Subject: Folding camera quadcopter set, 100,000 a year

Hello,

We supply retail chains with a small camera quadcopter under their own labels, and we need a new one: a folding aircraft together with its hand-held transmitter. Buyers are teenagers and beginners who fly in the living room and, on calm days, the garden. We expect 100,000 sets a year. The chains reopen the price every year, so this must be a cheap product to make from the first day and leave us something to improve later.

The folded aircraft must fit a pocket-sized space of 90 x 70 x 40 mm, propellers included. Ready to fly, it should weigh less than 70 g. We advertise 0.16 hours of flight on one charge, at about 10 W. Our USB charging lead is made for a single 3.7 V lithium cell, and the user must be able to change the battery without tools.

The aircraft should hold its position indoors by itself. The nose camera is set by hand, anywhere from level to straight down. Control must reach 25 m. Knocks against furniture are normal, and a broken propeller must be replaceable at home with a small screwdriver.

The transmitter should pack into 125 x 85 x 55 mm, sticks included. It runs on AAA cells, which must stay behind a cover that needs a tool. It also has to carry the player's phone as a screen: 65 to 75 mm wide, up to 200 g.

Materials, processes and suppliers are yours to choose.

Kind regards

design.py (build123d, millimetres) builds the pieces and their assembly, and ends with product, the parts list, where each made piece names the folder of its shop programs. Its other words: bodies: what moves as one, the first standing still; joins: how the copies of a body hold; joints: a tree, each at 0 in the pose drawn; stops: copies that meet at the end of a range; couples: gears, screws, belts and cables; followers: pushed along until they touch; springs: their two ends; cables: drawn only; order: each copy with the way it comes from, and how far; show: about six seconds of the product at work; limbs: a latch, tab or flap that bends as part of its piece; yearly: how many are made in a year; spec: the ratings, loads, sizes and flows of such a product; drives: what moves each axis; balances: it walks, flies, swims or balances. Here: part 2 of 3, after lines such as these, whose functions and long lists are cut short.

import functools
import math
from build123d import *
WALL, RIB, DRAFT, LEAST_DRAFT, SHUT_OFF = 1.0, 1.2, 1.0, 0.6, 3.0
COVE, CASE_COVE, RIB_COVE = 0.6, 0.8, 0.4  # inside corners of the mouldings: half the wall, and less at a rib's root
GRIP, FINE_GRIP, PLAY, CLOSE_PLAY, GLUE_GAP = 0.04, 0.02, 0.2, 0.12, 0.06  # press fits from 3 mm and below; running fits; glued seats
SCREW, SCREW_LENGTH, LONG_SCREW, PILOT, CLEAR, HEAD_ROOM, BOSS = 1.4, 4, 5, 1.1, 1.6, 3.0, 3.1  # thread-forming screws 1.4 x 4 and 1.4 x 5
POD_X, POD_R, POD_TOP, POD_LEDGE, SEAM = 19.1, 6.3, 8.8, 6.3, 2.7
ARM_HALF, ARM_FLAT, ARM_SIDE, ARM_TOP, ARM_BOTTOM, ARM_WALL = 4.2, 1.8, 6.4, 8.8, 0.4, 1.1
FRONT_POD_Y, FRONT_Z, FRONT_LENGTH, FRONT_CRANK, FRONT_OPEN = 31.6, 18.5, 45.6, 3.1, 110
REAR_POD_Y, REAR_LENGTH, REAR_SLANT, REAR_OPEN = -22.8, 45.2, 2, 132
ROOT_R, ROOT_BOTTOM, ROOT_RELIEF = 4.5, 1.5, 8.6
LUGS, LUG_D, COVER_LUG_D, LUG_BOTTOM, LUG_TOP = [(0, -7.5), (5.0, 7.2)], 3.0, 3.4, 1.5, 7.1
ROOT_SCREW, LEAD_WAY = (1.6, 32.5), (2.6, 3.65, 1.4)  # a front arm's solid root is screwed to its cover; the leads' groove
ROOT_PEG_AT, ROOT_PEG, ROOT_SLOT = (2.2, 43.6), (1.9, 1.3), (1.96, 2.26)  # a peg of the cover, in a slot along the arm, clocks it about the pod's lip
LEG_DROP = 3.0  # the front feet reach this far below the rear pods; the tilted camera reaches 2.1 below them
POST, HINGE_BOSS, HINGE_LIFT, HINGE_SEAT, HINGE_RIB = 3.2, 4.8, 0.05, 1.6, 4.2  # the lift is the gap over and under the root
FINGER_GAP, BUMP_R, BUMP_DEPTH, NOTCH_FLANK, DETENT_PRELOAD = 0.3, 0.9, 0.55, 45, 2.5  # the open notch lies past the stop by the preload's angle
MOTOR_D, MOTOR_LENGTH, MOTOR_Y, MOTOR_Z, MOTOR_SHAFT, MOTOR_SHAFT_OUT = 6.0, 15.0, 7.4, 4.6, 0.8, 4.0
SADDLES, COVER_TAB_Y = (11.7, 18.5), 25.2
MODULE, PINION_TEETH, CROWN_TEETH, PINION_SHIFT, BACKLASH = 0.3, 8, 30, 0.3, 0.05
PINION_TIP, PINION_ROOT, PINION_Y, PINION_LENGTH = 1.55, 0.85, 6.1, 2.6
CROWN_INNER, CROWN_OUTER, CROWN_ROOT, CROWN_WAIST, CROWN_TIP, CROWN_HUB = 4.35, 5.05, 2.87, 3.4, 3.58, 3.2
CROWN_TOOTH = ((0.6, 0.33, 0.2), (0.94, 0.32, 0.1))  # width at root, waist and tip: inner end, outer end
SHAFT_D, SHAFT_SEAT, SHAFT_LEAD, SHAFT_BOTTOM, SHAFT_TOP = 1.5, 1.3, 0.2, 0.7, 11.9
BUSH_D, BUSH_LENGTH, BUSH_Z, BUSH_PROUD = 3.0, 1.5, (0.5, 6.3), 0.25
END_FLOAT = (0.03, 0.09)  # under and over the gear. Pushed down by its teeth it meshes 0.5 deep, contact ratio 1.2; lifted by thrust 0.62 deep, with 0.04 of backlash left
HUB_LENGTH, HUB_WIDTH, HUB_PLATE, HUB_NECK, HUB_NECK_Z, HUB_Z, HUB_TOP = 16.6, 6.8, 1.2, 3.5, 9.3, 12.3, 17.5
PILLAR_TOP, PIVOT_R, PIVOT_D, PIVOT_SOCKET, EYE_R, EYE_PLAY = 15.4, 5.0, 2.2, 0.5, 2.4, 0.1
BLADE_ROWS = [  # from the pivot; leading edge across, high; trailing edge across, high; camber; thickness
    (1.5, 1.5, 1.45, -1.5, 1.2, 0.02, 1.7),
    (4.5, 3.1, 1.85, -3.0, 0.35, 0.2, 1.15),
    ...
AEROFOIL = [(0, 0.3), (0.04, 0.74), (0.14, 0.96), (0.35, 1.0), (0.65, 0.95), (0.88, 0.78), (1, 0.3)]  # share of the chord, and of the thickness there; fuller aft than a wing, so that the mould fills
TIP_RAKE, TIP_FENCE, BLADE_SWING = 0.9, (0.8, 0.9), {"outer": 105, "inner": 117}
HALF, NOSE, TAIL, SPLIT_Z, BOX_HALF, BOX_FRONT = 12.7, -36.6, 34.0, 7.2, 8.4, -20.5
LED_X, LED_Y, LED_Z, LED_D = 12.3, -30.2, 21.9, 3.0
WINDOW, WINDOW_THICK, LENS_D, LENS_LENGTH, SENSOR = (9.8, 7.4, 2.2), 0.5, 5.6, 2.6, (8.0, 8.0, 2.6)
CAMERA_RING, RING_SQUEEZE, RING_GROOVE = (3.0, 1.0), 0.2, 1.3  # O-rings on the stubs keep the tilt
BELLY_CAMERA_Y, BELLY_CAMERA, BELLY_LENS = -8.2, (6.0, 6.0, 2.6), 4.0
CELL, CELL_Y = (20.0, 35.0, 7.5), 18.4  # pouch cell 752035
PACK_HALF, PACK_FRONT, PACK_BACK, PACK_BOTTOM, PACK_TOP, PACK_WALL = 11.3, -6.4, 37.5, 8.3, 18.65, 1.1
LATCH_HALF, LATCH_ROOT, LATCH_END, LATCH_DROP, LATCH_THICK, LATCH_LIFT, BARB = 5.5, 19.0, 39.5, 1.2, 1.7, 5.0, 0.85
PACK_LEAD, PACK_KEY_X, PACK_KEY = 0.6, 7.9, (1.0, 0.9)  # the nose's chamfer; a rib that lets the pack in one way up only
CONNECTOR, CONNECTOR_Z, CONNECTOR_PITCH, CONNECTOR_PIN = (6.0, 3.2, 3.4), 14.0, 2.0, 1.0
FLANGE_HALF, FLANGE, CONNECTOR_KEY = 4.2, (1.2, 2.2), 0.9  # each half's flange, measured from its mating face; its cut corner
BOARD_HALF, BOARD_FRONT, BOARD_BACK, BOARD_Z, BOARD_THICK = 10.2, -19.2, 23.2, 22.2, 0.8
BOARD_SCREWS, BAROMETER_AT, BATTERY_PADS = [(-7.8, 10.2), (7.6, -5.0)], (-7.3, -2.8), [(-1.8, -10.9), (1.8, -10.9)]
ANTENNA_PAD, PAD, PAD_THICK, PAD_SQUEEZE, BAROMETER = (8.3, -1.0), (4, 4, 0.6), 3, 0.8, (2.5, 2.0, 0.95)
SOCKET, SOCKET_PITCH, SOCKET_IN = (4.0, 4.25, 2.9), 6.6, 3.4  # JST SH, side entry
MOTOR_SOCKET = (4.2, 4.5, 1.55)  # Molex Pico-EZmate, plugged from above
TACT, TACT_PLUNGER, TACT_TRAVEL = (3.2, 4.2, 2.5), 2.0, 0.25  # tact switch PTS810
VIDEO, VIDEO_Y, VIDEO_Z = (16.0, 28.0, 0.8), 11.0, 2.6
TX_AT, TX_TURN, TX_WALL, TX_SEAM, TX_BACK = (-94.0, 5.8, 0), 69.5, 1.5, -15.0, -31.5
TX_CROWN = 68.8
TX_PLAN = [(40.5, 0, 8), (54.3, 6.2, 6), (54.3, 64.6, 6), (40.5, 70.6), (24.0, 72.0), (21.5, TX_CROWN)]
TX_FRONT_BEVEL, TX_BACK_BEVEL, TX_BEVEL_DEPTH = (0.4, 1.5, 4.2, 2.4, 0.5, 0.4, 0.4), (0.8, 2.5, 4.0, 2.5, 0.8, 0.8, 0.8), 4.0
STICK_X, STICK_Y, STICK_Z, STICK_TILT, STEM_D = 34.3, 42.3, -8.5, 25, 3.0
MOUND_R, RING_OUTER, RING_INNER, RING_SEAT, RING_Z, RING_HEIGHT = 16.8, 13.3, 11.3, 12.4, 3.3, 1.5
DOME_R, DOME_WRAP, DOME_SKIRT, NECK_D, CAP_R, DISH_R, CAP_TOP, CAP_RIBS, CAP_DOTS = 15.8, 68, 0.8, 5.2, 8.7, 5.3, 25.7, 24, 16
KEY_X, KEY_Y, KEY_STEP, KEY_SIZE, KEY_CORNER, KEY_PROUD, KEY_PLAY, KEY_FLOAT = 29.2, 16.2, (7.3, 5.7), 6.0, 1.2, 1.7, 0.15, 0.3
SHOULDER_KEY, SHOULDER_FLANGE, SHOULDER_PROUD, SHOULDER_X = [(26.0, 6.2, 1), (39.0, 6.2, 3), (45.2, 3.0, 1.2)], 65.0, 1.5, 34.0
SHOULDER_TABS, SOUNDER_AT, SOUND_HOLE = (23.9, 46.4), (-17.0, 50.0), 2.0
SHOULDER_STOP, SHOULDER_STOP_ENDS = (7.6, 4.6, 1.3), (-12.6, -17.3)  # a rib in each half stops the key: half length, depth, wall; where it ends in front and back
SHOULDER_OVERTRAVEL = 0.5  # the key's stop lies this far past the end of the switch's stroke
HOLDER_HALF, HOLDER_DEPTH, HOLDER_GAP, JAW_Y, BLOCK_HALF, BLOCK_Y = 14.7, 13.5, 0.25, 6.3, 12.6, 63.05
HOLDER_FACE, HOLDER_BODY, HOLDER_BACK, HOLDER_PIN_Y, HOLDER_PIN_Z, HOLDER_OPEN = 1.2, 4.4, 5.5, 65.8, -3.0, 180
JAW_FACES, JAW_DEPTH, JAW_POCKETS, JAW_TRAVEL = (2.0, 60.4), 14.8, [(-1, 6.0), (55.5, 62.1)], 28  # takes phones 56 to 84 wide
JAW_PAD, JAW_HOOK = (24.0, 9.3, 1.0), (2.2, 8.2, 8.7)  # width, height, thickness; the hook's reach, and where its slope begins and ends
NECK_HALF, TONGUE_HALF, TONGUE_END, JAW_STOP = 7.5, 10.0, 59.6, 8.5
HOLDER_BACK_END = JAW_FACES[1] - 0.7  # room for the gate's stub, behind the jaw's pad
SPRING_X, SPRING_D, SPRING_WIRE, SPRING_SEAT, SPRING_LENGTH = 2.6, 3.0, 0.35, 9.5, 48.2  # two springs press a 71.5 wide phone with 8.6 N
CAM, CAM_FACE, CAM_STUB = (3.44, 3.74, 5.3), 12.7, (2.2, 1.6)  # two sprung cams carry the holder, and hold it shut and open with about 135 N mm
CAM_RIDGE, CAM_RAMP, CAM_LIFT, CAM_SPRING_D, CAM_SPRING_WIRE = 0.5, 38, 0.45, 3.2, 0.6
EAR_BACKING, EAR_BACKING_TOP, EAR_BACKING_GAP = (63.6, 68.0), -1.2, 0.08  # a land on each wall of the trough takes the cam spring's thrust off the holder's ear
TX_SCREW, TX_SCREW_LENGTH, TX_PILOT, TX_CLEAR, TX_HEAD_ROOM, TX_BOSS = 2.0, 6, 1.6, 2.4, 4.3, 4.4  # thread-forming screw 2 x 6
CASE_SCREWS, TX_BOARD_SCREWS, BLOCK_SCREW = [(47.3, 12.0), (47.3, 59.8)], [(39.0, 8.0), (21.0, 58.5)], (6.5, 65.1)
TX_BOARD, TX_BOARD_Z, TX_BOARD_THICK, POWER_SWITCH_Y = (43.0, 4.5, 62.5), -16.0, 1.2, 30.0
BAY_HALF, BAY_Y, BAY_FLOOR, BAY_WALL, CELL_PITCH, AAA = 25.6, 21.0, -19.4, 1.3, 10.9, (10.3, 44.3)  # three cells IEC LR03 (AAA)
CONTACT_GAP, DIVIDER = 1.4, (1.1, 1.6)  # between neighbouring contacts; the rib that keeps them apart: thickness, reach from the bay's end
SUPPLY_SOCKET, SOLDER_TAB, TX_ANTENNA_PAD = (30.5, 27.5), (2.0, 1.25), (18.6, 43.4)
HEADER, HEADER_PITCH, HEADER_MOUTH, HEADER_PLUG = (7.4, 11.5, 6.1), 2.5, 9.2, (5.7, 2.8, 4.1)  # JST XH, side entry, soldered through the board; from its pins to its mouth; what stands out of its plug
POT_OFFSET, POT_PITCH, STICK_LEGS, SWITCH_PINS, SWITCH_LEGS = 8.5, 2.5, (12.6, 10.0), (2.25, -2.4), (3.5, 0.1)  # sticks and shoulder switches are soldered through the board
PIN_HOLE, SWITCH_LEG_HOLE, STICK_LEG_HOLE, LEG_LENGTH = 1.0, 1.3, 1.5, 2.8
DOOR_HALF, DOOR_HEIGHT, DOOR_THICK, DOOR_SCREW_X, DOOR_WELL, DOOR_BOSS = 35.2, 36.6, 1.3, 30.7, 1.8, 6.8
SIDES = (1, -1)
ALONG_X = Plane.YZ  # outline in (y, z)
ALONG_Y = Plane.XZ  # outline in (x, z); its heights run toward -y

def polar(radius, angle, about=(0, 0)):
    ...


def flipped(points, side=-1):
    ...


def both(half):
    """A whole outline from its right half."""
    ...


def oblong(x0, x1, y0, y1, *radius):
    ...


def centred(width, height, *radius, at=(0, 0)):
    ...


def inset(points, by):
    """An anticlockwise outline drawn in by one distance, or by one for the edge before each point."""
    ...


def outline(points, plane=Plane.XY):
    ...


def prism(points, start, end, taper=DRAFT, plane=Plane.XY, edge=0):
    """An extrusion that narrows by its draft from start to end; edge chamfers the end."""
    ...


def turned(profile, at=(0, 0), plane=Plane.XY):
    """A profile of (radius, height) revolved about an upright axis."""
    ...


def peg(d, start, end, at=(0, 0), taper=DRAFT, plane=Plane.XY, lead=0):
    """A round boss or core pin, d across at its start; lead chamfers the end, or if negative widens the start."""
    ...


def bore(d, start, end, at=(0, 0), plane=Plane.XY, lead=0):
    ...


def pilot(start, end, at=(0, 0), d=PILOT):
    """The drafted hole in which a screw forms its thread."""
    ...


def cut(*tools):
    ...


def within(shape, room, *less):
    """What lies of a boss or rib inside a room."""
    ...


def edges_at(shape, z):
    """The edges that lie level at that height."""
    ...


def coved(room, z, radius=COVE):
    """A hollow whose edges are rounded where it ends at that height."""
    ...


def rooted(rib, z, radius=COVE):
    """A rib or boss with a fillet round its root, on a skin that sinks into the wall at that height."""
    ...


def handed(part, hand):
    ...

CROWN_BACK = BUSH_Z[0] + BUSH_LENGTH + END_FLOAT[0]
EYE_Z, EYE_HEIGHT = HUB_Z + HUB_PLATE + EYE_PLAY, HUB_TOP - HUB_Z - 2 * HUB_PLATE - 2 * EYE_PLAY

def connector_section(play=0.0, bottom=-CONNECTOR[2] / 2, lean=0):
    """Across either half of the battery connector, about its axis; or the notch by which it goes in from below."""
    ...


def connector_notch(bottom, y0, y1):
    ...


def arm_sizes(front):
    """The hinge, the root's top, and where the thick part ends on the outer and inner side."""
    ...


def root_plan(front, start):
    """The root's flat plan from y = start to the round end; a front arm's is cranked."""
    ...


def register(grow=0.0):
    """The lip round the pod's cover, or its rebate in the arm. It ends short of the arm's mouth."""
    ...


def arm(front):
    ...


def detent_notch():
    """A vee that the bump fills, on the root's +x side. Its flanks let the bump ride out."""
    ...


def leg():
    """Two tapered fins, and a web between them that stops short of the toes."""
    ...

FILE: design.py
@functools.cache
def arm_cover(front):
    hinge, _, _ = arm_sizes(front)
    end = hinge[1] - ROOT_RELIEF
    with BuildPart() as part:
        add(prism(both([(ARM_HALF - 1.0, ARM_BOTTOM), (ARM_HALF - 0.02, ARM_BOTTOM + 1.0), (ARM_HALF, SEAM)]), 0, -end, 0, ALONG_Y))
        add(prism(root_plan(front, end - 1), SEAM, ROOT_BOTTOM))
        add(peg(2 * ROOT_R, SEAM, ROOT_BOTTOM, hinge))
        add(turned([(0, 0), (POD_R - 0.1, 0, 0.6), (POD_R, SEAM), (0, SEAM)]))
        for at in LUGS:
            add(peg(COVER_LUG_D, SEAM, LUG_BOTTOM, at))
        cut(peg(2 * (POD_R - WALL), SEAM, WALL))
        cut(prism(both([(2.3, ARM_BOTTOM + ARM_WALL), (ARM_HALF - ARM_WALL, SEAM - 0.4), (ARM_HALF - ARM_WALL, SEAM)]), -3, 1.2 - end, 0, ALONG_Y))
        add(register())
        add(peg(BUSH_D + 2 * WALL + 0.2, WALL, BUSH_Z[0] + BUSH_LENGTH - BUSH_PROUD))
        cut(bore(BUSH_D - GRIP, BUSH_Z[0] + BUSH_LENGTH - BUSH_PROUD, BUSH_Z[0], lead=0.2), bore(SHAFT_D + 0.3, 0, SEAM))
        for y in SADDLES:  # the motor's saddles
            add(prism(centred(2 * (ARM_HALF - ARM_WALL) + 0.2, RIB, at=(0, y)), ARM_BOTTOM + 0.6, SEAM, LEAST_DRAFT))
            cut(bore(MOTOR_D + PLAY - 0.02, 1 - y, -1 - y, (0, MOTOR_Z), ALONG_Y))
        for s in SIDES:  # they rise between the arm's walls and locate the cover
            add(prism(centred(RIB, 2, at=(s * (ARM_HALF - ARM_WALL - RIB / 2 - 0.05), COVER_TAB_Y)), ARM_BOTTOM + 0.6, SEAM + 0.7, LEAST_DRAFT))
        cut(*[bore(HEAD_ROOM - 0.1, 0, LUG_BOTTOM, at) for at in LUGS], *[bore(CLEAR, 0, SEAM, at) for at in LUGS], bore(HINGE_BOSS + CLOSE_PLAY, ROOT_BOTTOM, SEAM, hinge))
        stowed, travel = (180, FRONT_OPEN) if front else (180 - REAR_SLANT, REAR_OPEN)
        for angle in (stowed, stowed - travel - DETENT_PRELOAD):  # detent notches for stowed and open
            cut(detent_notch().moved(Location((*hinge, 0), (0, 0, angle))))
        if front:
            add(leg())
            add(peg(HEAD_ROOM + 1.8, ARM_BOTTOM + 1.0, SEAM, ROOT_SCREW))
            cut(peg(HEAD_ROOM - 0.1, 0, LUG_BOTTOM, ROOT_SCREW), bore(CLEAR, 0, SEAM, ROOT_SCREW))
            add(peg(ROOT_PEG[0], SEAM, SEAM + ROOT_PEG[1], ROOT_PEG_AT, 0, lead=0.3))
    return part.part


def make_front_arm_left():
    return handed(arm(True), -1)


def make_front_arm_right():
    return handed(arm(True), 1)


def make_rear_arm_left():
    return handed(arm(False), 1)


def make_rear_arm_right():
    return handed(arm(False), -1)


def make_front_cover_left():
    return handed(arm_cover(True), -1)


def make_front_cover_right():
    return handed(arm_cover(True), 1)


def make_rear_cover_left():
    return handed(arm_cover(False), 1)


def make_rear_cover_right():
    return handed(arm_cover(False), -1)


# ---------------------------------------------------------------- drive and rotor


def make_pinion():
    pressure = math.radians(20)
    pitch_r = MODULE * PINION_TEETH / 2
    base_r = pitch_r * math.cos(pressure)
    half = (MODULE * (math.pi / 2 + 2 * PINION_SHIFT * math.tan(pressure)) - BACKLASH) / (2 * pitch_r) + math.tan(pressure) - pressure

    def flank(r):
        roll = math.acos(min(base_r / r, 1))
        return math.degrees(half - math.tan(roll) + roll)

    radii = [base_r + (PINION_TIP - base_r) * k / 3 for k in range(4)]
    with BuildPart() as part:
        with BuildSketch():
            with BuildLine():
                for tooth in (360 * k / PINION_TEETH for k in range(PINION_TEETH)):
                    for s in SIDES:
                        Line(polar(PINION_ROOT, tooth + s * flank(base_r)), polar(base_r, tooth + s * flank(base_r)))
                        Spline([polar(r, tooth + s * flank(r)) for r in radii])
                    RadiusArc(polar(PINION_TIP, tooth + flank(PINION_TIP)), polar(PINION_TIP, tooth - flank(PINION_TIP)), PINION_TIP)
                    RadiusArc(polar(PINION_ROOT, tooth + 360 / PINION_TEETH - flank(base_r)), polar(PINION_ROOT, tooth + flank(base_r)), PINION_ROOT)
            make_face()
        extrude(amount=PINION_LENGTH)
        cut(bore(MOTOR_SHAFT - FINE_GRIP, 0, PINION_LENGTH, lead=0.1))
    return part.part


def make_crown_gear():
    top = BUSH_Z[1] - END_FLOAT[1]
    with BuildPart() as tooth:
        loft([outline(both([(root / 2, CROWN_ROOT - 0.1), (root / 2, CROWN_ROOT), (waist / 2, CROWN_WAIST), (tip / 2, CROWN_TIP)]), ALONG_X.offset(r))
              for r, (root, waist, tip) in zip((CROWN_INNER, CROWN_OUTER - 0.05), CROWN_TOOTH)], ruled=True)
    with BuildPart() as part:
        add(turned([(0, CROWN_BACK), (CROWN_OUTER, CROWN_BACK), (CROWN_OUTER, CROWN_ROOT),
                    (CROWN_HUB / 2 + 0.06, CROWN_ROOT, 0.3), (CROWN_HUB / 2, top), (0, top)]))
        with PolarLocations(0, CROWN_TEETH, start_angle=90 + 180 / CROWN_TEETH):
            add(tooth.part)
        cut(bore(SHAFT_D - FINE_GRIP, top, CROWN_BACK, lead=0.2))
    return part.part


def make_rotor_shaft():
    """Knurled where the crown gear and the hub sit. The hub's seat is stepped down, so that its knurl passes the upper bush"""
    with BuildPart() as part:
        add(peg(SHAFT_D, HUB_NECK_Z, SHAFT_BOTTOM, taper=0, lead=SHAFT_LEAD))
        add(peg(SHAFT_SEAT, HUB_NECK_Z, SHAFT_TOP, taper=0, lead=SHAFT_LEAD))
    return part.part


def hub_plate(bottom):
    with BuildPart() as part:
        with BuildSketch(Plane.XY.offset(bottom)):
            SlotOverall(HUB_LENGTH, HUB_WIDTH)
        extrude(amount=HUB_PLATE)
        fillet(part.edges().group_by(Axis.Z)[-1], 0.3)
    return part.part


def make_rotor_hub():
    with BuildPart() as part:
        add(hub_plate(HUB_Z))
        add(peg(HUB_NECK, HUB_Z, HUB_NECK_Z))
        add(peg(BOSS, HUB_Z + HUB_PLATE, PILLAR_TOP))
        for s in SIDES:
            add(peg(PIVOT_D, HUB_Z + HUB_PLATE, HUB_TOP - HUB_PLATE + PIVOT_SOCKET - 0.05, (s * PIVOT_R, 0), 0, lead=0.1))
        cut(bore(SHAFT_SEAT - FINE_GRIP, HUB_NECK_Z, SHAFT_TOP, lead=0.08), bore(PILOT, SHAFT_TOP, PILLAR_TOP))
    return part.part


def make_hub_cap():
    with BuildPart() as part:
        add(hub_plate(HUB_TOP - HUB_PLATE))
        add(peg(4.5, HUB_TOP - HUB_PLATE, PILLAR_TOP, taper=20))
        cut(peg(HEAD_ROOM - 0.1, HUB_TOP, PILLAR_TOP + WALL), bore(CLEAR, PILLAR_TOP, HUB_TOP))
        cut(*[bore(PIVOT_D + 0.1, HUB_TOP - HUB_PLATE, HUB_TOP - HUB_PLATE + PIVOT_SOCKET, (s * PIVOT_R, 0)) for s in SIDES])
    return part.part


def camber_line(row, lift):
    """Points along a blade's section from its nose to its trailing edge; lift is 1 on its back, -1 on its face and 0 between."""
    _, lead, lead_z, trail, trail_z, camber, thick = row
    return [(lead + (trail - lead) * s, lead_z + (trail_z - lead_z) * s + 4 * camber * s * (1 - s) + lift * share * thick / 2) for s, share in AEROFOIL]


def blade_section(row):
    back, face = camber_line(row, 1), camber_line(row, -1)
    with BuildSketch(ALONG_X.offset(row[0])) as sketch:
        with BuildLine():
            Spline(back)
            Spline(face)
            Line(back[0], face[0])
            Line(back[-1], face[-1])
        make_face()
    return sketch.sketch


@functools.cache
def blade():
    """The blade that turns anticlockwise: it runs along +x from its pivot, and leads with +y."""
    with BuildPart() as part:
        loft([blade_section(row) for row in BLADE_ROWS[:-1]])
        loft([blade_section(row) for row in BLADE_ROWS[-2:]])
        tip = BLADE_ROWS[-1]
        rake = math.degrees(math.atan(TIP_RAKE / (tip[1] - tip[3])))
        end = Plane((tip[0] + TIP_RAKE * tip[3] / (tip[1] - tip[3]), 0, 0), x_dir=(*polar(1, 90 + rake), 0), z_dir=(*polar(1, rake), 0))
        middle = camber_line(tip, 0)
        (y0, z0), (y1, z1) = middle[1], [0.1 * a + 0.9 * b for a, b in zip(*middle[-2:])]
        add(prism([(y0, z0), *middle[2:-1], (y1, z1), (y1 + 0.4, z1 + TIP_FENCE[1], 0.3), (middle[3][0], middle[3][1] + TIP_FENCE[1] + 0.1, 6), (y0 - 0.4, z0 + TIP_FENCE[1], 0.3)], 0.5, -TIP_FENCE[0], 0, end))  # the tip turns up
        cut(prism(centred(20, 20), 0, 3, 0, end))
        add(peg(2 * EYE_R, 0, EYE_HEIGHT, taper=0))
        cut(bore(PIVOT_D + PLAY, 0, EYE_HEIGHT, lead=0.15))
    return part.part


def make_blade_anticlockwise():
    with BuildPart() as part:
        add(blade())
    return part.part


def make_blade_clockwise():
    with BuildPart() as part:
        add(blade())
        mirror(about=Plane.XZ, mode=Mode.REPLACE)
    return part.part


# ---------------------------------------------------------------- battery and flight board

PACK = oblong(-PACK_HALF, PACK_HALF, PACK_FRONT, PACK_BACK, 1.5)
LID_TOP = PACK_BOTTOM + WALL
BOARD_PLAN = oblong(-BOARD_HALF, BOARD_HALF, BOARD_FRONT, BOARD_BACK, 1)


def tongue(y, lift=0):
    """A point on the underside of the latch's sloping tongue, or lift above it."""
    return y, PACK_BOTTOM + lift - LATCH_DROP * (y - LATCH_ROOT) / (LATCH_END - LATCH_ROOT)


def case_notches():
    """For the socket, and for the latch's tongue, which stops in it short of the cell."""
    reach = PACK_BACK - LATCH_ROOT
    stop = tongue(PACK_BACK, LATCH_THICK + (WALL - LATCH_THICK) * reach / (LATCH_END - LATCH_ROOT))[1] + reach * math.tan(math.radians(LATCH_LIFT))
    return [connector_notch(LID_TOP, PACK_FRONT - 2, PACK_FRONT + 2), prism(centred(2 * LATCH_HALF + 1, 3, at=(0, PACK_BACK)), LID_TOP, stop, 3)]


def make_battery_case():
    rib, roof = CELL_Y - CELL[1] / 2 - 0.9, PACK_TOP - WALL
    with BuildPart() as part:
        add(prism(PACK, LID_TOP, PACK_TOP, LEAST_DRAFT, edge=0.5))
        cut(coved(prism([(x, y, COVE + 0.1) for x, y, _ in inset(PACK, PACK_WALL)], LID_TOP, roof, LEAST_DRAFT), roof, WALL / 2))
        cut(*case_notches())
        ribs = [prism(centred(14, RIB, at=(0, rib)), roof, CONNECTOR_Z + 0.8)]  # keeps the cell off the socket
        for s in SIDES:  # the socket's flange lies between these ribs and the wall
            ribs.append(prism(flipped(oblong(CONNECTOR[0] / 2 + 0.1, FLANGE_HALF + 0.2, PACK_FRONT + FLANGE[1], rib), s), roof, CONNECTOR_Z - CONNECTOR[2] / 2, LEAST_DRAFT))
        add(rooted(made_of(*ribs), roof, RIB_COVE))
    return part.part


def make_battery_lid():
    """Its tapered tongue latches behind the belly pan's tail wall; a thumb lifts the tongue's end with about 4 N."""
    catch, foot, inside = TAIL - WALL - 0.3, SPLIT_Z - BARB, PACK_HALF - PACK_WALL - 0.2
    with BuildPart() as part:
        add(prism(PACK, LID_TOP, PACK_BOTTOM, 0, edge=0.2))
        cut(prism([(PACK_FRONT, PACK_BOTTOM), (PACK_FRONT + 2 * PACK_LEAD, PACK_BOTTOM), (PACK_FRONT, PACK_BOTTOM + PACK_LEAD)], -HALF, HALF, 0, ALONG_X))
        add(prism([(LATCH_ROOT - 10, LID_TOP), (LATCH_ROOT + 2, LID_TOP), tongue(LATCH_ROOT, LATCH_THICK), (LATCH_ROOT - 6, PACK_BOTTOM + LATCH_THICK)], -inside, inside, 0, ALONG_X))  # stiffens the tongue's root
        cut(prism(oblong(-LATCH_HALF - 1, LATCH_HALF + 1, LATCH_ROOT, LATCH_END), LID_TOP + 1, PACK_BOTTOM, 0))
        side = [tongue(LATCH_ROOT), tongue(catch - 3), (catch - 0.5, foot), (catch, foot), tongue(catch), tongue(LATCH_END), (*tongue(LATCH_END, WALL), 0.5), tongue(LATCH_ROOT, LATCH_THICK)]
        add(prism(side, -LATCH_HALF, LATCH_HALF, 0, ALONG_X))
        add(prism(oblong(PACK_KEY_X - PACK_KEY[0] / 2, PACK_KEY_X + PACK_KEY[0] / 2, PACK_FRONT + 2 * PACK_LEAD + 0.1, TAIL), PACK_BOTTOM, PACK_BOTTOM - PACK_KEY[1], 3))
        add(prism(oblong(-CONNECTOR[0] / 2, CONNECTOR[0] / 2, PACK_FRONT + 0.05, PACK_FRONT + 0.05 + RIB), LID_TOP, CONNECTOR_Z - CONNECTOR[2] / 2))  # shuts the socket in
        for s in SIDES:
            for y in (PACK_FRONT + 4, PACK_BACK - 4):
                add(prism(centred(RIB, 4, at=(s * (PACK_HALF - PACK_WALL - RIB / 2 - 0.06), y)), LID_TOP, LID_TOP + 0.6, 3))
    return part.part


def make_flight_board():
    with BuildPart() as part:
        extrude(outline(BOARD_PLAN), BOARD_THICK)
        cut(*[bore(CLEAR, 0, BOARD_THICK, at) for at in BOARD_SCREWS])
    return part.part


def make_barometer_pad():
    with BuildPart() as part:
        extrude(outline(centred(*PAD)), PAD_THICK)
    return part.part


# ---------------------------------------------------------------- transmitter

TX_OUTLINE = both(TX_PLAN)
STICKS = [(s * STICK_X, STICK_Y) for s in SIDES]
KEYS = [(s * KEY_X + i * KEY_STEP[0], KEY_Y + j * KEY_STEP[1]) for s in SIDES for i, j in ((0, 1), (1, 0), (0, -1), (-1, 0))]
SLOT_HALF = HOLDER_HALF + HOLDER_GAP
CELL_Z = BAY_FLOOR - 0.1 - AAA[0] / 2
DOOR_Z = TX_BACK + DOOR_THICK
CONTACT_FACE, CONTACT_PIP = BAY_HALF - 1.0, 0.6
SHOULDER_SWITCHES = [(s * SHOULDER_X, TX_BOARD[2] - 1.75) for s in SIDES]
STICK_TURNS = (0, 90)  # both units have a potentiometer toward the middle, and one toward the keys


def paired(points):
    return [p for s in SIDES for p in flipped(points, s)]


@functools.cache
def case_half(face, bevel, wall=0.0):
    """The skin of one half of the case, from the seam to its face, or the room that lies wall inside it."""
    way = math.copysign(1, face - TX_SEAM)
    knee = face - way * TX_BEVEL_DEPTH
    lean = abs(knee - TX_SEAM) * math.tan(math.radians(LEAST_DRAFT))
    edges = [*bevel, *bevel[-2:0:-1]]
    rows = [(TX_SEAM, wall), (knee - way * 0.4 * wall, wall + lean), (face - way * wall, [max(b + 0.4 * wall, wall + 0.3) if wall else b for b in edges])]
    with BuildPart() as part:
        loft([outline(inset(TX_OUTLINE, by), Plane.XY.offset(z)) for z, by in rows], ruled=True)
        if wall == TX_WALL:  # the steep bevels of the two flanks run into their walls with a radius
            half = TX_PLAN[1][0] + 0.02
            flank = [(half - wall, TX_SEAM - way * 0.02), (half - wall - lean, rows[1][0] + way * 0.02, 2 * wall), (half - max(rows[2][1]), rows[2][0] + way * 0.02)]
            add(prism(both(flank), 5, -80, 0, ALONG_Y), mode=Mode.INTERSECT)
    return part.part


def shoulder_plan(grow):
    inner, outer = [(x + s * z * math.tan(math.radians(4)), 0) for (x, z, _), s in ((SHOULDER_KEY[0], -1), (SHOULDER_KEY[-1], 1))]  # the ends lean for the case's moulds
    return inset([inner, *[(x, -z, r) for x, z, r in SHOULDER_KEY], outer, *SHOULDER_KEY[::-1]], -grow)


def shoulder_windows():
    return [prism([(x, z + TX_SEAM, *r) for x, z, *r in flipped(shoulder_plan(0.25), s)], -SHOULDER_FLANGE - WALL - KEY_FLOAT, -80, 0, ALONG_Y) for s in SIDES]


def holder_slot(wall, *corner):
    """The trough across the face in which the phone holder lies."""
    return prism(both([(SLOT_HALF + wall, -HOLDER_DEPTH - wall, *corner), (SLOT_HALF + wall + 0.2, 5)]), 5, -80, 0, ALONG_Y)


def jaw_pockets(grow=0.0):
    """The trough is deeper under the holder's two jaws"""
    return [prism(oblong(-SLOT_HALF - grow, SLOT_HALF + grow, y0 - grow, y1 + grow), -HOLDER_DEPTH, TX_SEAM, 0) for y0, y1 in JAW_POCKETS]


def shoulder_stop(side, start, end):
    """A rib with two returns. It catches a key that is forced past the end of the switch's stroke"""
    half, depth, wall = SHOULDER_STOP
    face = SHOULDER_FLANGE - TACT_TRAVEL - SHOULDER_OVERTRAVEL + abs(end - start) * math.tan(math.radians(LEAST_DRAFT)) - 0.05
    plan = both([(half - wall, face - wall, CASE_COVE), (half - wall, face - depth), (half, face - depth), (half, face)])
    return rooted(prism([(x + side * SHOULDER_X, *rest) for x, *rest in plan], start, end, LEAST_DRAFT), start + math.copysign(0.3, end - start))


def make_transmitter_front():
    with BuildPart() as part:
        add(case_half(0, TX_FRONT_BEVEL))
        for at in STICKS:
            add(turned([(0, -1.4), (MOUND_R + 0.8, -1.4), (MOUND_R - 1.4, 2.2, 3), (RING_OUTER + 0.7, RING_Z + 0.7), (0, RING_Z + 0.7)], at))
        room = case_half(0, TX_FRONT_BEVEL, TX_WALL) - holder_slot(TX_WALL)
        upright = [e for e in room.edges() if abs(e.center().X) < SLOT_HALF + 2 * TX_WALL and e.bounding_box().size.Z > 1]
        cut(room.fillet(CASE_COVE, [*edges_at(room, -TX_WALL), *upright]), holder_slot(0, CASE_COVE), *shoulder_windows(), *jaw_pockets())
        cut(holder_slot(0) - prism(oblong(-STICK_X, STICK_X, JAW_POCKETS[0][1], JAW_POCKETS[1][0]), TX_SEAM, 0, 0))  # square where the jaws and ears pass
        for y0, y1 in JAW_POCKETS:  # their floors lie just over the board
            add(prism(oblong(-SLOT_HALF - RIB, SLOT_HALF + RIB, max(y0 - WALL, TX_WALL + PLAY), y1 + WALL), TX_SEAM, TX_BOARD_Z + 0.08, 0))
        fillet([e for e in edges_at(part.part, TX_SEAM).filter_by(Axis.X) if abs(e.length - 2 * SLOT_HALF) < 0.01 and JAW_FACES[0] < e.center().Y < BLOCK_Y], WALL / 2)
        for at in STICKS:
            cut(turned([(0, -3), (15.9, -3), (14.6, 0.4), (RING_SEAT + 0.1, 2.1), (RING_SEAT, RING_Z), (RING_OUTER + 0.05, RING_Z), (RING_OUTER + 0.1, 6), (0, 6)], at))
        cut(*[prism(centred(KEY_SIZE + 2 * KEY_PLAY, KEY_SIZE + 2 * KEY_PLAY, KEY_CORNER + KEY_PLAY, at=at), 1, -TX_WALL, 0) for at in KEYS])
        clip = case_half(0, TX_FRONT_BEVEL, TX_WALL / 2)
        for at in paired(CASE_SCREWS + TX_BOARD_SCREWS):
            add(within(rooted(peg(TX_BOSS + 0.4, 0, TX_SEAM, at, LEAST_DRAFT), -TX_WALL), clip))
            add(peg(TX_BOSS, TX_SEAM, TX_BOARD_Z, at, 0, lead=0.3))
            cut(pilot(TX_BOARD_Z, -2 * TX_WALL - 1, at, TX_PILOT))
        for s in SIDES:  # ribs that keep the shoulder keys in
            add(within(prism(flipped(oblong(23.7, 25.2, SHOULDER_FLANGE + WALL + KEY_FLOAT, 73), s), 0, TX_SEAM, LEAST_DRAFT), clip))
            add(shoulder_stop(s, 0.3 - TX_WALL, SHOULDER_STOP_ENDS[0]))
        land = HOLDER_HALF + EAR_BACKING_GAP - HOLDER_DEPTH * math.tan(math.radians(LEAST_DRAFT))
        for s in SIDES:  # the holder's ears spring out against these lands
            add(prism(flipped(oblong(land, SLOT_HALF + WALL, *EAR_BACKING), s), -HOLDER_DEPTH, EAR_BACKING_TOP, LEAST_DRAFT, edge=0.4))
        cut(*[bore(TX_CLEAR, TX_SEAM, -HOLDER_DEPTH, at) for at in paired([BLOCK_SCREW])])
        cut(prism(centred(9.6, 4.6, at=(0, POWER_SWITCH_Y)), -HOLDER_DEPTH, TX_SEAM))  # the power switch lies under the holder
    return part.part


def battery_bay(wall):
    """The cells' bay and the door's rebate, or what lies wall outside them."""
    bay = prism(centred(2 * (BAY_HALF + wall) + 0.2, 3 * CELL_PITCH + 0.4 + 2 * wall, CASE_COVE + wall, at=(0, BAY_Y)), TX_BACK + 0.2, BAY_FLOOR + wall, LEAST_DRAFT)
    return coved(bay, BAY_FLOOR + wall, COVE + wall) + prism(centred(2 * (DOOR_HALF + wall), DOOR_HEIGHT + 2 * wall, 2 + wall, at=(0, BAY_Y)), TX_BACK + (0.2 if wall else -1), DOOR_Z + wall)


def tab_slots():
    """The end contacts' solder tabs rise through the bay's floor, and their leads leave sideways."""
    return [prism(flipped(oblong(CONTACT_FACE - 0.3, BAY_HALF + 2, y - SOLDER_TAB[0] / 2 - 0.3, y + SOLDER_TAB[0] / 2 + 0.3), s), BAY_FLOOR + 2, BAY_FLOOR - COVE - 0.1, SHUT_OFF)
            for s, y in ((s, BAY_Y + s * CELL_PITCH) for s in SIDES)]


def make_transmitter_back():
    """Screw wells and battery bay"""
    floor, clip, bay = TX_BACK + TX_WALL, case_half(TX_BACK, TX_BACK_BEVEL, TX_WALL / 2), battery_bay(BAY_WALL)
    with BuildPart() as part:
        add(case_half(TX_BACK, TX_BACK_BEVEL))
        cut(coved(case_half(TX_BACK, TX_BACK_BEVEL, TX_WALL), floor, CASE_COVE), *shoulder_windows())
        ledge = bay.faces().filter_by(Plane.XY).filter_by_position(Axis.Z, floor, BAY_FLOOR)[0]
        add(bay.fillet(CASE_COVE, ledge.inner_wires()[0].edges()))
        cut(battery_bay(0))
        for at in paired(CASE_SCREWS):
            add(within(rooted(peg(TX_HEAD_ROOM + 2.9, TX_BACK, TX_SEAM - 0.05, at, LEAST_DRAFT), floor), clip))
            cut(peg(TX_HEAD_ROOM + 0.3, TX_BACK - 0.1, TX_BOARD_Z - TX_WALL, at, LEAST_DRAFT), bore(TX_CLEAR, TX_BACK, TX_SEAM, at), bore(TX_BOSS + 0.3, TX_SEAM, TX_BOARD_Z, at))
        for s in SIDES:
            at = (s * DOOR_SCREW_X, BAY_Y)
            seat = DOOR_Z + DOOR_WELL
            add(peg(DOOR_BOSS + 2.9, DOOR_Z + 0.5, seat + DOOR_THICK, at))
            add(peg(TX_BOSS + 0.2, seat + 0.5, seat + 7, at))
            add(prism(flipped(oblong(BAY_HALF + 0.8, DOOR_SCREW_X, BAY_Y - 1.2, BAY_Y + 1.2), s), seat + 0.5, seat + 7))
            cut(peg(DOOR_BOSS + 0.4, DOOR_Z, seat, at), pilot(seat, seat + 5.8, at, TX_PILOT))
            for k in range(4):  # the contacts are pushed down behind these ribs
                y = BAY_Y + (k - 1.5) * CELL_PITCH
                low, high = y - (1.6 if k else 0.6), y + (1.6 if k < 3 else 0.6)
                add(prism(flipped(oblong(BAY_HALF - 2.2, BAY_HALF - 1.0, low, high), s), BAY_FLOOR, BAY_FLOOR - 2.8, 0))
                if k - 1.5 != -s / 2:  # each contact has a pocket of its own; the bridge spans two cells
                    add(prism(flipped(oblong(BAY_HALF - DIVIDER[1], BAY_HALF + BAY_WALL / 2, y - DIVIDER[0] / 2, y + DIVIDER[0] / 2), s), BAY_FLOOR, DOOR_Z + 0.3, LEAST_DRAFT))
            add(shoulder_stop(s, floor - 0.3, SHOULDER_STOP_ENDS[1]))
        cut(*tab_slots())
        cut(*[bore(SOUND_HOLE, TX_BACK, TX_BACK + TX_WALL, at) for at in (SOUNDER_AT, *(polar(3.6, 60 * k, SOUNDER_AT) for k in range(6)))])
    return part.part


def make_battery_door():
    with BuildPart() as part:
        add(prism(centred(2 * DOOR_HALF - 0.4, DOOR_HEIGHT - 0.8, 1.8, at=(0, BAY_Y)), DOOR_Z, TX_BACK))
        for at in paired([(DOOR_SCREW_X, BAY_Y)]):
            add(peg(DOOR_BOSS, DOOR_Z, DOOR_Z + DOOR_WELL, at))
            cut(peg(TX_HEAD_ROOM, TX_BACK, TX_BACK + DOOR_WELL, at), bore(TX_CLEAR, TX_BACK, DOOR_Z + DOOR_WELL, at))
    return part.part


def make_stick_ring():
    with BuildPart() as part:
        add(turned([(RING_INNER + 0.05, 0), (RING_OUTER, 0), (RING_OUTER - 0.05, RING_HEIGHT, 0.6), (RING_INNER + 0.9, RING_HEIGHT, 0.6), (RING_INNER, 0.7)]))
    return part.part


NECK_TOP = CAP_TOP - 2.3


def make_stick_dome():
    """Origin at the stick's pivot. The neck is pressed on the stem, and the case keeps the dome from coming off; the cap's peg is cemented in."""
    inner = DOME_R - 1.2
    with BuildPart() as part:
        with BuildSketch(Plane.XZ):
            with BuildLine():
                rim = DOME_R * math.cos(math.radians(DOME_WRAP))
                ends = [(math.sqrt(r * r - rim * rim), rim) for r in (DOME_R, inner)]
                RadiusArc((0, DOME_R), ends[0], DOME_R)
                RadiusArc((0, inner), ends[1], inner)
                Line(*ends)
                Line((0, inner), (0, DOME_R))
            make_face()
        revolve(axis=Axis.Z)
        add(turned(oblong(ends[1][0], ends[0][0], rim - DOME_SKIRT, rim)))
        add(peg(NECK_D + 0.2, inner + 0.2, NECK_TOP))
        add(peg(NECK_D, inner + 0.2, 8.5))
        cut(bore(STEM_D - GRIP, 8.5, 13.0, lead=0.3), bore(STEM_D + GLUE_GAP, NECK_TOP, 18.5, lead=0.3), peg(1.8, 13.0, 18.5))
    return part.part

def make_stick_cap():
    skirt, rim = CAP_TOP - 4.2, CAP_TOP - 2.4
    with BuildPart() as part:
        add(turned([(0, 19.0), (STEM_D / 2 - 0.3, 19.0), (STEM_D / 2, 19.3), (STEM_D / 2, NECK_TOP), (3.2, NECK_TOP), (DISH_R, CAP_TOP - 1.5), (CAP_R - 1.3, rim - 0.8),
                    (CAP_R - 1.2, skirt), (CAP_R, skirt), (CAP_R - 0.1, rim, 0.6), (DISH_R, CAP_TOP, 0.5), (2.5, CAP_TOP - 1.0, 6), (0, CAP_TOP - 1.0)]))
        groove = prism([(DISH_R + 0.4, CAP_TOP - 0.55), (CAP_R + 0.3, rim - 0.55), (CAP_R + 0.3, CAP_TOP + 1), (DISH_R + 0.4, CAP_TOP + 1)], -0.25, 0.25, 0, ALONG_Y)
        with PolarLocations(0, CAP_RIBS):
            cut(groove)
        dot = peg(0.6, CAP_TOP - 0.8, CAP_TOP - 0.1, taper=8)
        with PolarLocations(DISH_R - 1.0, CAP_DOTS):
            add(dot)
    return part.part


def make_face_key():
    plan, flange = centred(KEY_SIZE, KEY_SIZE, KEY_CORNER), -TX_WALL - KEY_FLOAT
    with BuildPart() as part:
        add(prism(plan, flange, KEY_PROUD, edge=0.3))
        add(prism(inset(plan, -0.5), flange, flange - WALL, 0))
        add(peg(2.6, flange - WALL + 0.05, TX_BOARD_Z + TACT[2], taper=LEAST_DRAFT))
        cut(peg(KEY_SIZE - 1.4, flange - WALL, KEY_PROUD - 1.2) - peg(2.6, KEY_PROUD, flange - WALL, taper=0))
    return part.part


def key_crown(drop):
    """All below the shoulder key's top, which follows the case."""
    (x0, y0), (x1, y1), (x2, y2) = [p[:2] for p in TX_PLAN[2:5]]
    lift = SHOULDER_PROUD - drop
    return prism([(x2, 60), (x0, 60), (x0, y0 + lift), (x1, y1 + lift, 12), (x2, y2 + lift)], -10, 10, 0)


def make_shoulder_key():
    """Alike on both sides of the seam, so one mould serves left and right."""
    with BuildPart() as part:
        add(within(prism(shoulder_plan(0.05), -SHOULDER_FLANGE, -76, LEAST_DRAFT, ALONG_Y), key_crown(0)))
        add(prism(oblong(*SHOULDER_TABS, -2.6, 2.6, 0.6), -SHOULDER_FLANGE, -SHOULDER_FLANGE - 1, 0, ALONG_Y))
        plan = [(x, z, *(max(r, CASE_COVE) for r in corner)) for x, z, *corner in shoulder_plan(-RIB)]
        room = within(prism(plan, -SHOULDER_FLANGE, -76, LEAST_DRAFT, ALONG_Y), key_crown(1.3))
        room -= prism(centred(1.3, 16, at=(SHOULDER_X, 0)), -76, -SHOULDER_FLANGE + 0.1, LEAST_DRAFT, ALONG_Y)
        for pocket in room.solids():
            roof = pocket.edges().filter_by(lambda e: min((e @ t).Y for t in (0, 1)) > SHOULDER_FLANGE + 1)
            beside_rib = pocket.edges().filter_by(Axis.Y, tolerance=2).filter_by_position(Axis.X, SHOULDER_X - WALL, SHOULDER_X + WALL)
            cut(pocket.fillet(COVE, [*roof, *beside_rib]))
    return part.part


PIN_AT = (HOLDER_PIN_Y, HOLDER_PIN_Z)
BLOCK_TOP, HOLDER_EAR = TX_CROWN - 0.15, BLOCK_HALF + PLAY
RIDGE_TOP = HOLDER_EAR + CAM_LIFT
CAM_SPRING_LENGTH = 2 * (CAM_FACE - CAM[2])
TONGUE_TOP, TONGUE_BOTTOM, SPRING_Z = -HOLDER_FACE - 0.1, -HOLDER_BODY + 0.1, -(HOLDER_FACE + HOLDER_BODY) / 2


def cam_way(side):
    """Half of the channel through the hinge block, in which the cams slide and their spring lies"""
    return prism(centred(CAM[0] + CLOSE_PLAY, CAM[1] + CLOSE_PLAY, at=PIN_AT), side * CAM_FACE, 0, LEAST_DRAFT, ALONG_X)


def ridge(depth):
    """Across a cam's ridge, or the groove for it in an ear: from its crest at 0 down by depth."""
    return both([(CAM_RIDGE / 2 + depth / math.tan(math.radians(CAM_RAMP)), -depth), (CAM_RIDGE / 2, 0)])


def make_hinge_block():
    with BuildPart() as part:
        add(prism(oblong(-BLOCK_HALF - 0.05, BLOCK_HALF + 0.05, BLOCK_Y - 0.1, BLOCK_TOP + 0.1), -HOLDER_DEPTH, 0, LEAST_DRAFT))
        fillet(part.edges().group_by(Axis.Z)[-1].filter_by(Axis.X), 1.0)
        for x0, x1 in ((-BLOCK_SCREW[0] + 2.1, BLOCK_SCREW[0] - 2.1), (BLOCK_SCREW[0] + 2.1, BLOCK_HALF - RIB), (RIB - BLOCK_HALF, -BLOCK_SCREW[0] - 2.1)):
            cut(prism(oblong(x0, x1, BLOCK_Y + RIB, BLOCK_TOP - RIB), -HOLDER_DEPTH, HOLDER_PIN_Z - CAM[1] / 2 - RIB, LEAST_DRAFT))
        cut(*[bore(TX_PILOT, -HOLDER_DEPTH, -HOLDER_DEPTH + 7, at, lead=0.2) for at in paired([BLOCK_SCREW])])
        cut(*[cam_way(s) for s in SIDES])
    return part.part


def make_holder_cam():
    """z points outward from its face. Its stub is the holder's pivot, and its ridge clicks into the ear's groove every half turn"""
    crest = RIDGE_TOP - CAM_FACE
    with BuildPart() as part:
        add(prism(centred(*CAM[:2]), 0, -CAM[2], LEAST_DRAFT))
        add(prism([(x, z + crest) for x, z in ridge(crest)], -CAM[1] / 2, CAM[1] / 2, 0, ALONG_Y))
        add(peg(CAM_STUB[0], 0, CAM_STUB[1], taper=0, lead=0.15))
    return part.part


def make_holder_panel():
    """It swings up about the cams until its lip lies on the hinge block; the phone stands on its jaw."""
    start, lip, inside = JAW_Y + 0.1, 2 * HOLDER_PIN_Y - BLOCK_TOP, HOLDER_HALF - TX_WALL
    jaw = JAW_FACES[1] - HOLDER_BACK * math.tan(math.radians(LEAST_DRAFT))
    slab = prism(oblong(-HOLDER_HALF, HOLDER_HALF, start, jaw + 1), 0, -HOLDER_BODY, LEAST_DRAFT)
    with BuildPart() as part:
        add(slab)
        cut(prism(oblong(-inside, inside, start - 1, jaw + 2), -HOLDER_BODY, -HOLDER_FACE, LEAST_DRAFT))
        add(prism(oblong(-HOLDER_HALF, HOLDER_HALF, jaw, JAW_FACES[1] + TX_WALL), 0, -JAW_DEPTH, LEAST_DRAFT))
        fillet(edges_at(part.part, -HOLDER_FACE).filter_by_position(Axis.Y, start + 1, JAW_FACES[1]), COVE)
        add(prism([(jaw + 1, 0), (lip, 0), (lip, -0.45), (lip - 0.75, -HOLDER_FACE), (jaw + 1, -HOLDER_FACE)], -inside, inside, 0, ALONG_X))
        for s in SIDES:
            add(prism(flipped(oblong(HOLDER_EAR, HOLDER_HALF, jaw + 0.5, BLOCK_TOP), s), 0, 0.6 - HOLDER_DEPTH, LEAST_DRAFT))
            cut(prism([(s * (RIDGE_TOP + x), HOLDER_PIN_Y + y) for y, x in ridge(CAM_LIFT + 0.05)], -WALL, -HOLDER_DEPTH, -LEAST_DRAFT))
            cut(bore(CAM_STUB[0] + CLOSE_PLAY, s * 16, s * 12, PIN_AT, ALONG_X))
            guide = prism(flipped(oblong(TONGUE_HALF + 0.15, TONGUE_HALF + 1.25, start - 1, jaw + 0.5), s), -HOLDER_FACE, -HOLDER_BODY, LEAST_DRAFT)
            add(within(rooted(guide, -HOLDER_FACE, HOLDER_FACE / 4), slab))  # guides the sliding jaw
            for plan in (oblong(NECK_HALF + 0.2, TONGUE_HALF + 0.5, start, JAW_STOP), centred(SPRING_D, 2, at=(SPRING_X, SPRING_SEAT - 1))):  # its outer stop, and a spring's seat
                add(prism(flipped(plan, s), -HOLDER_FACE, -HOLDER_BODY, LEAST_DRAFT))
        fillet([e for e in part.edges() if e.length > HOLDER_DEPTH / 2 and abs(abs(e.center().X) - HOLDER_EAR) < 0.2 and abs(e.center().Y - JAW_FACES[1] - TX_WALL) < 0.2], RIB_COVE)
    return part.part


def make_holder_back():
    inside = HOLDER_HALF - TX_WALL - 0.1
    with BuildPart() as part:
        add(prism(oblong(-HOLDER_HALF + 0.1, HOLDER_HALF - 0.1, JAW_Y + 0.2, HOLDER_BACK_END), -HOLDER_BODY, -HOLDER_BACK))
        for s in SIDES:
            add(prism(flipped(oblong(inside - 1.1, inside, 12, 56), s), -HOLDER_BODY, -HOLDER_BODY + 1.0, 3))
    return part.part


def make_holder_slider():
    """Its tongue has two windows for the springs, and two shoulders that end its travel"""
    shoulder = JAW_STOP + JAW_TRAVEL
    with BuildPart() as part:
        add(prism(oblong(-HOLDER_HALF, HOLDER_HALF, 0.15, JAW_Y), 0, -HOLDER_BACK, LEAST_DRAFT))
        add(prism(oblong(-HOLDER_HALF + 0.07, HOLDER_HALF - 0.07, 0.22, JAW_FACES[0]), -HOLDER_BACK, -JAW_DEPTH, LEAST_DRAFT))
        cut(prism(oblong(1.4 - HOLDER_HALF, HOLDER_HALF - 1.4, JAW_FACES[0], JAW_Y - 1.4), -HOLDER_BACK, -TX_WALL, LEAST_DRAFT))
        add(prism(both([(NECK_HALF, JAW_Y - 0.5), (NECK_HALF, shoulder), (TONGUE_HALF, shoulder), (TONGUE_HALF, TONGUE_END, 1)]), TONGUE_TOP, TONGUE_BOTTOM, LEAST_DRAFT))
        for s in SIDES:
            cut(prism(flipped(oblong(SPRING_X - SPRING_D / 2 - PLAY, SPRING_X + SPRING_D / 2 + PLAY, JAW_Y + 0.8, SPRING_SEAT + SPRING_LENGTH), s), TONGUE_BOTTOM, TONGUE_TOP, LEAST_DRAFT))
    return part.part


def make_jaw_pad():
    """It lines a jaw, and its hook reaches over the phone's edge; y rises from the holder's back, z points to the phone"""
    (width, height, thick), (reach, foot, top) = JAW_PAD, JAW_HOOK
    with BuildPart() as part:
        add(prism([(0.1, 0), (height, 0), (height, reach, 0.2), (top, reach), (foot, thick), (0.1, thick)], -width / 2, width / 2, 0, ALONG_X))
    return part.part


def coil(outer, wire, length):
    """A spring's envelope at its fitted length"""
    with BuildPart() as part:
        with BuildSketch():
            Circle(outer / 2)
            Circle(outer / 2 - wire, mode=Mode.SUBTRACT)
        extrude(amount=length)
    return part.part


def make_holder_spring():
    return coil(SPRING_D, SPRING_WIRE, SPRING_LENGTH)


def make_cam_spring():
    return coil(CAM_SPRING_D, CAM_SPRING_WIRE, CAM_SPRING_LENGTH)


TX_BOARD_PLAN = oblong(-TX_BOARD[0], TX_BOARD[0], TX_BOARD[1], TX_BOARD[2], 2)
STICK_HOLES = [(*at, STICK_LEG_HOLE) for at in centred(*STICK_LEGS)] + [(*at, PIN_HOLE) for k in (-1, 0, 1) for at in ((k * POT_PITCH, -POT_OFFSET), (-POT_OFFSET, k * POT_PITCH))]
SWITCH_HOLES = [(*at, hole) for places, hole in (([SWITCH_PINS], PIN_HOLE), ([SWITCH_LEGS], SWITCH_LEG_HOLE)) for at in paired(places)]
HEADER_HOLES = [(s * HEADER_PITCH / 2, 0, PIN_HOLE) for s in SIDES]


def make_transmitter_board():
    units = [*((at, turn, STICK_HOLES) for at, turn in zip(STICKS, STICK_TURNS)), *((at, 0, SWITCH_HOLES) for at in SHOULDER_SWITCHES), (SUPPLY_SOCKET, 90, HEADER_HOLES)]
    with BuildPart() as part:
        extrude(outline(TX_BOARD_PLAN), TX_BOARD_THICK)
        cut(*[bore(TX_CLEAR, 0, TX_BOARD_THICK, at) for at in paired(TX_BOARD_SCREWS)])
        cut(*[bore(hole, 0, TX_BOARD_THICK, (x, y)).moved(Location((*at, 0), (0, 0, turn))) for at, turn, holes in units for x, y, hole in holes])
    return part.part


# ---------------------------------------------------------------- bought parts


def block(width, length, start, end, at=(0, 0)):
    return prism(centred(width, length, at=at), start, end, 0)


def made_of(*solids, less=()):
    with BuildPart() as part:
        for solid in solids:
            add(solid)
        cut(*less)
    return part.part


def tapping_screw(d, length):
    head, height = 1.9 * d, 0.83 * d
    screw = turned([(0, -length), (0.1 * d, -length), (d / 2, 0.8 * d - length), (d / 2, 0), (head / 2, 0), (head / 2, 0.55 * height), (0.68 * d, height), (0, height)])
    return made_of(screw, less=[block(w, l, 0.45 * height, height) for w, l in ((d, 0.25 * d), (0.25 * d, d))])


def make_screw():
    return tapping_screw(SCREW, SCREW_LENGTH)


def make_cheek_screw():
    return tapping_screw(SCREW, LONG_SCREW)


def make_case_screw():
    return tapping_screw(TX_SCREW, TX_SCREW_LENGTH)


def make_motor():
    return made_of(bore(MOTOR_D, 0, -MOTOR_LENGTH), less=[bore(MOTOR_SHAFT + 0.04, 0, 2 - MOTOR_LENGTH)])


def make_motor_shaft():
    return made_of(peg(MOTOR_SHAFT, 2.05 - MOTOR_LENGTH, MOTOR_SHAFT_OUT, taper=0, lead=0.1))


def make_bush():
    return made_of(bore(BUSH_D, 0, BUSH_LENGTH), less=[bore(SHAFT_D + 0.04, 0, BUSH_LENGTH)])


def make_headlight():
    return made_of(turned([(0, 0), (1.9, 0), (1.9, 1), (LED_D / 2, 1), (LED_D / 2, 5.2, 1.45), (0, 5.2)]), block(3.0, 0.5, 0, -4))


def make_camera_module():
    return made_of(block(*SENSOR[:2], -LENS_LENGTH - SENSOR[2], -LENS_LENGTH), bore(LENS_D, -LENS_LENGTH, 0), less=[peg(3.0, 0, -0.5, taper=55)])


def make_belly_camera():
    return made_of(block(*BELLY_CAMERA[:2], 0, BELLY_CAMERA[2]), bore(BELLY_LENS, 0, -0.8))


def make_video_module():
    top = VIDEO[2]
    return made_of(block(*VIDEO[:2], 0, top), block(11, 11, top, top + 1.6, (0, 5)), block(6, 6, top, top + 0.9, (0, -6)), block(9, 2.6, top, top + 1.0, (0, 1.8 - VIDEO[1] / 2)))


def make_flight_cell():
    cell = block(*CELL[:2], 0, CELL[2])
    return made_of(cell.fillet(1.2, cell.edges().filter_by(Axis.Y)))


def connector_half(way):
    """Its mating face lies at y = 0, and its body runs toward way."""
    return [prism(connector_section(), 0, -way * CONNECTOR[1], 0, ALONG_Y), prism(centred(2 * FLANGE_HALF, CONNECTOR[2]), -way * FLANGE[0], -way * FLANGE[1], 0, ALONG_Y)]


def make_battery_socket():
    return made_of(*connector_half(1), less=[bore(CONNECTOR_PIN + 0.04, 0, -2.8, (s * CONNECTOR_PITCH / 2, 0), ALONG_Y, 0.3) for s in SIDES])


def make_battery_plug():
    return made_of(*connector_half(-1), *[peg(CONNECTOR_PIN, 0, -2.7, (s * CONNECTOR_PITCH / 2, 0), 0, ALONG_Y, 0.3) for s in SIDES])


def lead_socket(poles):
    """The leads leave toward -y. A socket and its keyed plug are drawn as one"""
    width = SOCKET[0] + poles - 2
    return made_of(block(width, SOCKET[1], 0, SOCKET[2]), block(width - 1, 1.8, 0.4, SOCKET[2] - 0.4, (0, -SOCKET[1] / 2 - 0.9)))


def make_lead_socket():
    return lead_socket(2)


def make_motor_socket():
    """With its plug in place"""
    return made_of(block(*MOTOR_SOCKET[:2], 0, MOTOR_SOCKET[2], (0, -0.25)))


def make_video_socket():
    return lead_socket(3)


def make_barometer():
    return made_of(block(*BAROMETER[:2], 0, BAROMETER[2]))


def make_tact_switch():
    return made_of(block(*TACT[:2], 0, TACT[2] - 0.7), less=[bore(TACT_PLUNGER + 0.1, TACT[2] - 1.2 - TACT_TRAVEL, TACT[2])])


def make_tact_plunger():
    return made_of(bore(TACT_PLUNGER, 0, -1.2))


def legs(holes):
    """Pins and frame legs that are soldered through a board."""
    return [block(0.4, hole - 0.4, 0, -LEG_LENGTH, (x, y)) for x, y, hole in holes]


def make_supply_socket():
    """The leads leave toward -y. The header and its keyed plug are drawn as one"""
    (width, length, height), (plug_width, plug_length, plug_height) = HEADER, HEADER_PLUG
    plug = block(plug_width, plug_length, (height - plug_height) / 2, (height + plug_height) / 2, (0, -HEADER_MOUTH - plug_length / 2))
    return made_of(block(width, length, 0, height, (0, length / 2 - HEADER_MOUTH)), plug, *legs(HEADER_HOLES))


def make_shoulder_switch():
    return made_of(block(7.4, 3.5, 0, 3.5), *legs(SWITCH_HOLES), *[block(0.4, 1.2, 0, 0.4, (x, y + 0.3)) for x, y in paired([SWITCH_PINS])], less=[bore(TACT_PLUNGER + 0.1, -1.75, TACT_TRAVEL - 0.75, (0, 1.75), ALONG_Y)])


def make_shoulder_plunger():
    return made_of(bore(TACT_PLUNGER, -0.75, TX_BOARD[2] - 1.75 - SHOULDER_FLANGE, (0, 1.75), ALONG_Y))


def make_power_switch():
    return made_of(block(8.6, 3.6, 0, 3.5), block(1.5, 1.5, 3.5, 5.5, (-1, 0)))


def make_stick_unit():
    height = STICK_Z - TX_BOARD_Z
    ball = Sphere(3.03, mode=Mode.PRIVATE).moved(Location((0, 0, height)))
    pots = [block(3, 9.5, 0, 11, (-POT_OFFSET, 0)), block(9.5, 3, 0, 11, (0, -POT_OFFSET))]
    return made_of(block(14, 14, 0, 11), *pots, *legs(STICK_HOLES), less=[ball, peg(8.2, 11, height + 1.2, taper=STICK_TILT + 1)])


def make_stick_lever():
    return made_of(Sphere(3.0, mode=Mode.PRIVATE), peg(STEM_D, 0, 13.0, taper=0, lead=0.3))


def make_aaa_cell():
    d, length = AAA
    return made_of(turned([(0, 0), (d / 2, 0, 0.5), (d / 2, length - 1.2, 0.5), (1.85, length - 1.2), (1.85, length), (0, length)]))


CONTACT_SPRING = 2 * CONTACT_FACE - AAA[1] - CONTACT_PIP


def contact(*poles, tab=0):
    """A barbed plate with a conical spring or a pip at each cell; z points to the cells. The spring is drawn as its pressed envelope"""
    places = [((k - (len(poles) - 1) / 2) * CELL_PITCH, 0) for k in range(len(poles))]
    bumps = [peg(6.0, 0, CONTACT_SPRING, at, 20) - peg(5.0, 0, CONTACT_SPRING - 0.5, at, 20) if pole == "-" else peg(4.0, 0, CONTACT_PIP, at, 40) for pole, at in zip(poles, places)]
    width = len(poles) * CELL_PITCH - CONTACT_GAP
    barbs = [block(1.0, 2.4, -0.3, -1.02, (s * (width / 2 - 0.9), t * 3.3)) for s in SIDES for t in SIDES]
    tabs = [block(*SOLDER_TAB, -0.3, 0, (0, tab * (AAA[0] - 0.1 + SOLDER_TAB[1]) / 2))] if tab else []
    return made_of(block(width, AAA[0] - 0.1, -0.3, 0), *barbs, *bumps, *tabs)


def make_bridge_contact():
    return contact("+", "-")


def make_plus_contact():
    return contact("+", tab=-1)


def make_minus_contact():
    return contact("-", tab=1)


def make_camera_ring():
    inside, cord = CAMERA_RING
    return made_of(Torus((inside + cord) / 2, cord / 2, mode=Mode.PRIVATE))


# ---------------------------------------------------------------- places


def at_z(point, z, *turn):
    return Location((*point, z), turn or (0, 0, 0))


def facing(origin, x_dir, z_dir):
    return Plane(origin, x_dir=x_dir, z_dir=z_dir).location


def spot(place, *point):
    return [round(v, 3) for v in (place * Location(point)).position]


def heading(place, *way):
    return [round(a - b, 4) for a, b in zip((place * Location(way)).position, place.position)]


UPWARD = (180, 0, 0)  # a screw that is driven from below
CORNERS = {  # front, side, and the hand of arm and rotor: 1 turns anticlockwise
    "front left": (True, 1, -1),
    "front right": (True, -1, 1),
    "rear left": (False, 1, 1),
    "rear right": (False, -1, -1),
}
STAND = Location((0, 0, LEG_DROP))  # the aircraft's heights count from under its rear pods; its front feet stand on the floor
PODS = {name: STAND * (Location((side * POD_X, FRONT_POD_Y, FRONT_Z), (0, 0, 180)) if front else Location((side * POD_X, REAR_POD_Y, 0), (0, 0, side * REAR_SLANT)))
        for name, (front, side, _) in CORNERS.items()}
MOTOR_PLACE = facing((0, MOTOR_Y, MOTOR_Z), (0, 0, -1), (0, -1, 0))
